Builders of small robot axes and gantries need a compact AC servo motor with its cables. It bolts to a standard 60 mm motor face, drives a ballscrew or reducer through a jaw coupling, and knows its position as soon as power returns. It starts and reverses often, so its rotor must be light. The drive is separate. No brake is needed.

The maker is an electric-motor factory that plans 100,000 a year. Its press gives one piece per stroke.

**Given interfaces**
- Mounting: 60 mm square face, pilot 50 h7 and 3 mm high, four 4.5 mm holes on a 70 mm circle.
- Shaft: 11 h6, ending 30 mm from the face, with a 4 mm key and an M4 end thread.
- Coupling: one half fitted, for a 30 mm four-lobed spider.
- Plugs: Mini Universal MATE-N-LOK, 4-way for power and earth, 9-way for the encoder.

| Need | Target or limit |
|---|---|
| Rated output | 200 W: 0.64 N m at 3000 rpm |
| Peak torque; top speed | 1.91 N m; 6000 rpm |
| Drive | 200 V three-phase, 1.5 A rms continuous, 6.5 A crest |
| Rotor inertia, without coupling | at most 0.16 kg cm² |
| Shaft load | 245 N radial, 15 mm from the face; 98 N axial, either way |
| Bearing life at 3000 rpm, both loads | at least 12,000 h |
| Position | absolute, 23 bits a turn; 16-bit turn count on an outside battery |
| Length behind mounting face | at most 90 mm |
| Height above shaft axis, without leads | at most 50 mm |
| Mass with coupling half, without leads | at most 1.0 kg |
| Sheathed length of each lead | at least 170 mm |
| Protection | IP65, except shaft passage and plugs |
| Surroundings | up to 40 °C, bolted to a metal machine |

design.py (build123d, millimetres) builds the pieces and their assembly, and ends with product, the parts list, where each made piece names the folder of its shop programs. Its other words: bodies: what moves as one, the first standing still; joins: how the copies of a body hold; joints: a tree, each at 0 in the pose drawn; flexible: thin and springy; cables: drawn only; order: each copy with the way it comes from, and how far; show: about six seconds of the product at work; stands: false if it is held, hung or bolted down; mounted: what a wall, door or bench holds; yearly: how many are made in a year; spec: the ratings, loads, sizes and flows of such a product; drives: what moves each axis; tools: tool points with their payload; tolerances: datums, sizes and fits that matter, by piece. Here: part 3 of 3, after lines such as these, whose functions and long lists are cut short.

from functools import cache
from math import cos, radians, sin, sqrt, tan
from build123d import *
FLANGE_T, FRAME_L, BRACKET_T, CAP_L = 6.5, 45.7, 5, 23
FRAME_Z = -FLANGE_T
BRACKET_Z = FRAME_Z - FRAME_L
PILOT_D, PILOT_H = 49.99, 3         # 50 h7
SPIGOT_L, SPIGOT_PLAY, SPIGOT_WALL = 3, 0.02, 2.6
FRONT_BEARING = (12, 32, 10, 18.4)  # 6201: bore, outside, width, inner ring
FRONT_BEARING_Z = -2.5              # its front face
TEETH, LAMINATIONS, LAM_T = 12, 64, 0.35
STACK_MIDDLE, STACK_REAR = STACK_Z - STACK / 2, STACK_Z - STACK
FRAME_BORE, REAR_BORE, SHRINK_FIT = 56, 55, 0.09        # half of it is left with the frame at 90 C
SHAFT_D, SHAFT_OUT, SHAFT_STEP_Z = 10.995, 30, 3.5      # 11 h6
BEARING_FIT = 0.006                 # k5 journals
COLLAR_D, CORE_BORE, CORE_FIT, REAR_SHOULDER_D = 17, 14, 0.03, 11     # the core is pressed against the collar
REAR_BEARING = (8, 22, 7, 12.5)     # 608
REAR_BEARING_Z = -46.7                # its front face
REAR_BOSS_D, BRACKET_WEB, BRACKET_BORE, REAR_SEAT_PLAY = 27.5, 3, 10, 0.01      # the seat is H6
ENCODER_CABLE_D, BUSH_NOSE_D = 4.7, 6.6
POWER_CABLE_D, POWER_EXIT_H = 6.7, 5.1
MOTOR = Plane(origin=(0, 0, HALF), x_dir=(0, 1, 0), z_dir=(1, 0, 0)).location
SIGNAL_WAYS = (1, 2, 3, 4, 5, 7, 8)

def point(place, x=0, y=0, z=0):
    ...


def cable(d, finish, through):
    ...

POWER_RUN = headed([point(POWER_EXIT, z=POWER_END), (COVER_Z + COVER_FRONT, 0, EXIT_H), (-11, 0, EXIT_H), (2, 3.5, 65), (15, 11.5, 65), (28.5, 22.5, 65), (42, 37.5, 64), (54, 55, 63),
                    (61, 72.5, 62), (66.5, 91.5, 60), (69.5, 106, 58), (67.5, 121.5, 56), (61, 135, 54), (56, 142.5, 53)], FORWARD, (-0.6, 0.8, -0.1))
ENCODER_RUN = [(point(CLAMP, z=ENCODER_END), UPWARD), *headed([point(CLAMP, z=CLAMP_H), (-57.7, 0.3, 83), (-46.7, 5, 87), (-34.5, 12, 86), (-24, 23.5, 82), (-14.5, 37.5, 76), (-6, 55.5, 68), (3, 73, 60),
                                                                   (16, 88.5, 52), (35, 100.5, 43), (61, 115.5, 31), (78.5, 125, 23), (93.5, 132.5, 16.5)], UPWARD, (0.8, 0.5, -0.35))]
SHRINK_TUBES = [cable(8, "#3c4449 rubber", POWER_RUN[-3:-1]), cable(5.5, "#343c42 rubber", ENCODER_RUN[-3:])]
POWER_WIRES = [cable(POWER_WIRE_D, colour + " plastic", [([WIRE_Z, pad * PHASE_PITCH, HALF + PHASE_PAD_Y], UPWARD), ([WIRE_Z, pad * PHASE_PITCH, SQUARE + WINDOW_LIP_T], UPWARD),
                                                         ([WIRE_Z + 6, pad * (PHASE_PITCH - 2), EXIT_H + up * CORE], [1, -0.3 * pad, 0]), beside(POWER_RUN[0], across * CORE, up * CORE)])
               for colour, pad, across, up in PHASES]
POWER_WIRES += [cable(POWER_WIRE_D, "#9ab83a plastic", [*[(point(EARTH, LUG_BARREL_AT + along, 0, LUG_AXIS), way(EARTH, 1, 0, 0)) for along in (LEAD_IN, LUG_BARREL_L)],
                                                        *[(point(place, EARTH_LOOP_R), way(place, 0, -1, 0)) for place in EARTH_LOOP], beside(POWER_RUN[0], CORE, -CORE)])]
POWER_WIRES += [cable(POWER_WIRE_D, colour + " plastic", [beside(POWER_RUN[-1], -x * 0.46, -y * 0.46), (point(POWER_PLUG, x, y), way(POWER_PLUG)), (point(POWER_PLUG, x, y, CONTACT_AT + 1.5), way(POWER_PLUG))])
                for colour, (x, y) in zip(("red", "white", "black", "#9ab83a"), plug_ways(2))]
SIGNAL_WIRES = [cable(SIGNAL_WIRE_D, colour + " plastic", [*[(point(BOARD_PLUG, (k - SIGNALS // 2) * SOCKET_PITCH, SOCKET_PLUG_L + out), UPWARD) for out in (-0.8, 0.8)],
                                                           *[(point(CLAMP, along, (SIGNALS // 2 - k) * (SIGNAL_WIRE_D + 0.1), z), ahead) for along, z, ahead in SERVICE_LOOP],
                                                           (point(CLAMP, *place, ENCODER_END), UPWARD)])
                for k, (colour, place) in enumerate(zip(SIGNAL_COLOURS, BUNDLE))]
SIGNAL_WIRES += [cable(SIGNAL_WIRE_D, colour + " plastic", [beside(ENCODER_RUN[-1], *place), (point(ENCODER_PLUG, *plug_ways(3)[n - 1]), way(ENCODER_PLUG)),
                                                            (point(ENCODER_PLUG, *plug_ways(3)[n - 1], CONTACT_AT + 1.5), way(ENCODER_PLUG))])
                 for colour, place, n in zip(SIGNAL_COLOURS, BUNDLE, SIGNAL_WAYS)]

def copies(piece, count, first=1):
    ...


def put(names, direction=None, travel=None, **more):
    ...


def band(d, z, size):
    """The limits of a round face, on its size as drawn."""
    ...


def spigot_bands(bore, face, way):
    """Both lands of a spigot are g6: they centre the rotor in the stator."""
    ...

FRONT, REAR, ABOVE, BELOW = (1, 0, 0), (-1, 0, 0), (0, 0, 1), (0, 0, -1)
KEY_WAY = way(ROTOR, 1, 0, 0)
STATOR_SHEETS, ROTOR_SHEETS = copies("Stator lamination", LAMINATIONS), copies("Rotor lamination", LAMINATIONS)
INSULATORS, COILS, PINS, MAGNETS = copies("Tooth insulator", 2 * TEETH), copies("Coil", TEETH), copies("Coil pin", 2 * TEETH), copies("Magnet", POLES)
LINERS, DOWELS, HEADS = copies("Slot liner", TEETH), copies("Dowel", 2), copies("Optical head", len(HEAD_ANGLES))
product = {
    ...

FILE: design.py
    "tolerances": {
        # both packs stay tight over their dies' whole band: the stator by 0.04 to 0.14, the rotor by 0.01 to 0.07
        "Stator lamination": {"features": [band(FRAME_BORE + SHRINK_FIT, LAM_T / 2, [-0.04, 0.04])]},
        "Frame": {"features": [band(FRAME_BORE, STACK_MIDDLE - FRAME_Z, "JS6"), band(REAR_BORE, SPIGOT_L - FRAME_L, "JS6")]},
        "Rotor lamination": {"features": [band(CORE_BORE, LAM_T / 2, [-0.035, 0.015])]},
        "Shaft": {"features": [
            band(CORE_BORE + CORE_FIT, STACK_MIDDLE, "js5"),
            band(SHAFT_D, SHAFT_OUT / 2, [-0.006, 0.005]),      # 11 h6
            band(FRONT_BEARING[0] + BEARING_FIT, FRONT_BEARING_Z - FRONT_BEARING[2] / 2, [-0.005, 0.003]),      # 12 k5
            band(REAR_BEARING[0] + BEARING_FIT, REAR_BEARING_Z - REAR_BEARING[2] / 2, [-0.005, 0.001])]},       # 8 k5
        "Front flange": {"features": [*spigot_bands(FRAME_BORE, FRAME_Z, -1), band(PILOT_D, PILOT_H / 2, [-0.015, 0.01])]},     # 50 h7
        "Rear bracket": {"features": [
            *spigot_bands(REAR_BORE, 0, 1),
            band(REAR_BEARING[1] + REAR_SEAT_PLAY, REAR_BEARING_Z - REAR_BEARING[2] / 2 - BRACKET_Z, [-0.01, 0.003])]},      # 22 H6
    },
    "joints": [{"name": "shaft", "type": "hinge", "on": "stator", "moves": "rotor", "at": point(MOTOR), "axis": list(FRONT)}],
    "drives": [{"joint": "shaft", "by": ["Coil-1", "Magnet-1"], "rated": 0.64, "peak": 1.91, "speed": 3000 * 6, "brake": False}],
    "tools": [{"on": "Jaw hub-1", "at": point(MOTOR, z=SHAFT_OUT / 2), "payload_kg": 25}],      # no carried mass, but the shaft's radial rating of 245 N
    # Supply, from the separate drive:
    #   U, V, W: 200 V three-phase, 1.5 A rms, 6.5 A at the crest; power plug ways 1 to 3, 0.75 mm2, to the connection board and the coils
    #   earth: power plug way 4, to the ring lug on the frame
    #   encoder: 5 V 0.15 A on ways 7 and 8; 3.6 V battery, 30 uA, on ways 1 and 2; RS-485 pair on ways 4 and 5; shield on way 3; all to the board's socket
    # The motor has no brake, fan or fuse: the fuse, the overload trip, the stop button and safe torque off are the drive's, and cut the phases there.
    "cables": [cable(POWER_CABLE_D, "#4a4c4a rubber", POWER_RUN), cable(ENCODER_CABLE_D, "#2a343c rubber", ENCODER_RUN), *SHRINK_TUBES, *POWER_WIRES, *SIGNAL_WIRES],
    "order": [
        put("Frame-1"),
        put(DOWELS[0], FRONT, 5), put(DOWELS[1], REAR, 5), put("Stator pin-1", ABOVE, 5),
        {"group": "wound stator", "steps": [
            put(STATOR_SHEETS[0]), *[put(sheet, FRONT, 5) for sheet in STATOR_SHEETS[1:]], put(LINERS, REAR, 30),
            put(INSULATORS[:TEETH], REAR, 10), put(INSULATORS[TEETH:], FRONT, 10), put(PINS, REAR, 10), put(COILS, in_place="wound")]},
        put("@wound stator", FRONT, 50),        # into the hot frame; its groove runs onto the stator pin
        put("Connection board-1", REAR, 15),    # once the frame is cold; its three phase wires go out through the window first
        put("Window grommet-1", ABOVE, 5),
        put("Potting-1", in_place="poured"),
        {"group": "rotor core", "steps": [put(ROTOR_SHEETS[0]), *[put(sheet, REAR, 5) for sheet in ROTOR_SHEETS[1:]]]},
        {"group": "rotor", "steps": [
            put("Shaft-1"), put("@rotor core", REAR, 50), put("Magnet retainer-1", FRONT, 55), put(MAGNETS, REAR, 50), put("Magnet retainer-2", REAR, 30),
            put(["Rear bearing inner-1", "Rear bearing outer-1"], REAR, 20)]},
        {"group": "front end", "steps": [
            put("Front flange-1"), put("Front O-ring-1", REAR, 10), put(["Front bearing outer-1", "Front bearing inner-1"], REAR, 15), put("Bearing retainer-1", REAR, 10),
            put(copies("Retainer screw", 3), REAR, 15), put("@rotor", REAR, 50), put("Circlip-1", FRONT, 40)]},
        put("@front end", FRONT, 70),
        {"group": "rear end", "steps": [put("Rear bracket-1"), put("Rear O-ring-1", FRONT, 10), put("Wave spring-1", FRONT, 15)]},
        put("@rear end", REAR, 20),
        put(copies("Tie bolt", 4), REAR, 60),
        put("Oil seal-1", FRONT, 35),
        {"group": "code wheel", "steps": [put("Disc hub-1"), put("Turn magnet-1", REAR, 5)]},
        put("@code wheel", REAR, 10),
        put("Disc set screw-1", KEY_WAY, 10),
        put("Code disc-1", REAR, 5),        # the shaft turns under a camera, the track is nudged to within 0.003 of the axis, and light sets the glue
        put("Encoder carrier-1", REAR, 15),
        {"group": "sensor board", "steps": [put("Encoder board-1"), put(HEADS, FRONT, 5), put("Board socket-1", REAR, 5)]},
        put("@sensor board", REAR, 10),
        put(copies("Carrier screw", 3), REAR, 20),      # then one turn against a master encoder stores the heads' offsets and the angle error
        put("Cap gasket-1", REAR, 20),
        put("Rear cap-1", REAR, 25),
        put(copies("Cap screw", 4), REAR, 30),
        # the encoder lead comes finished and tested, with both plugs, crimp flange, grommet and clamp; the leads have no steps
        {"group": "encoder lead", "steps": [put("Cable clamp-1"), put("Encoder grommet-1", BELOW, 10), put("Encoder ferrule-1", BELOW, 5)]},
        put("Board plug-1", ABOVE, 20),
        put("@encoder lead", ABOVE, 10),
        put(copies("Clamp screw", 2), ABOVE, 15),
        put("Cover gasket-1", ABOVE, 5),
        put("Lock washer-1", ABOVE, 5),
        put("Earth lug-1", ABOVE, 5),
        put("Earth screw-1", ABOVE, 10),
        # the four cores are drawn into their sleeve, which then gets its crimp flange and grommet in the open
        put("Power ferrule-1", ABOVE, 10),
        put("Power grommet-1", ABOVE, 10),
        put("Power cover-1", ABOVE, 15),
        put(copies("Cover screw", 2), ABOVE, 15),
        put(["Power plug-1", *copies("Power pin", 4)], ABOVE, 10),
        put(["Encoder plug-1", *copies("Signal pin", len(SIGNAL_WAYS))], ABOVE, 10),
        put("Key-1", KEY_WAY, 10),
        put("Jaw hub-1", FRONT, 30),
        put("Hub screw-1", KEY_WAY, 20),
        put("Hub set screw-1", KEY_WAY, 15),
    ],
    "show": [{"move": {"shaft": 90}, "seconds": 0.7}, {"move": {"shaft": 180}, "seconds": 0.7}, {"move": {"shaft": -180}, "seconds": 1.4}, {"move": {"shaft": 1080}, "seconds": 3.2, "steady": True}],
    "stands": False,
    "mounted": ["Front flange-1"],
    "spec": {
        "grams": 860,       # 830 g for the motor and an estimated 30 g for the hub
        "volts": 200, "watts": 200, "ip": 65,        # IP65 but for the shaft's passage and the two plugs
        "mates": [["Front flange-1", "PCD 70"]],
        "loads": [{"on": "Shaft-1", "newtons": 245, "way": [0, 0, -1], "at": point(MOTOR, z=SHAFT_OUT / 2)}, {"on": "Shaft-1", "newtons": 98, "way": list(REAR), "at": point(MOTOR, z=SHAFT_OUT)},
                  {"joint": "shaft", "newton_metres": 1.91}],
    },
}
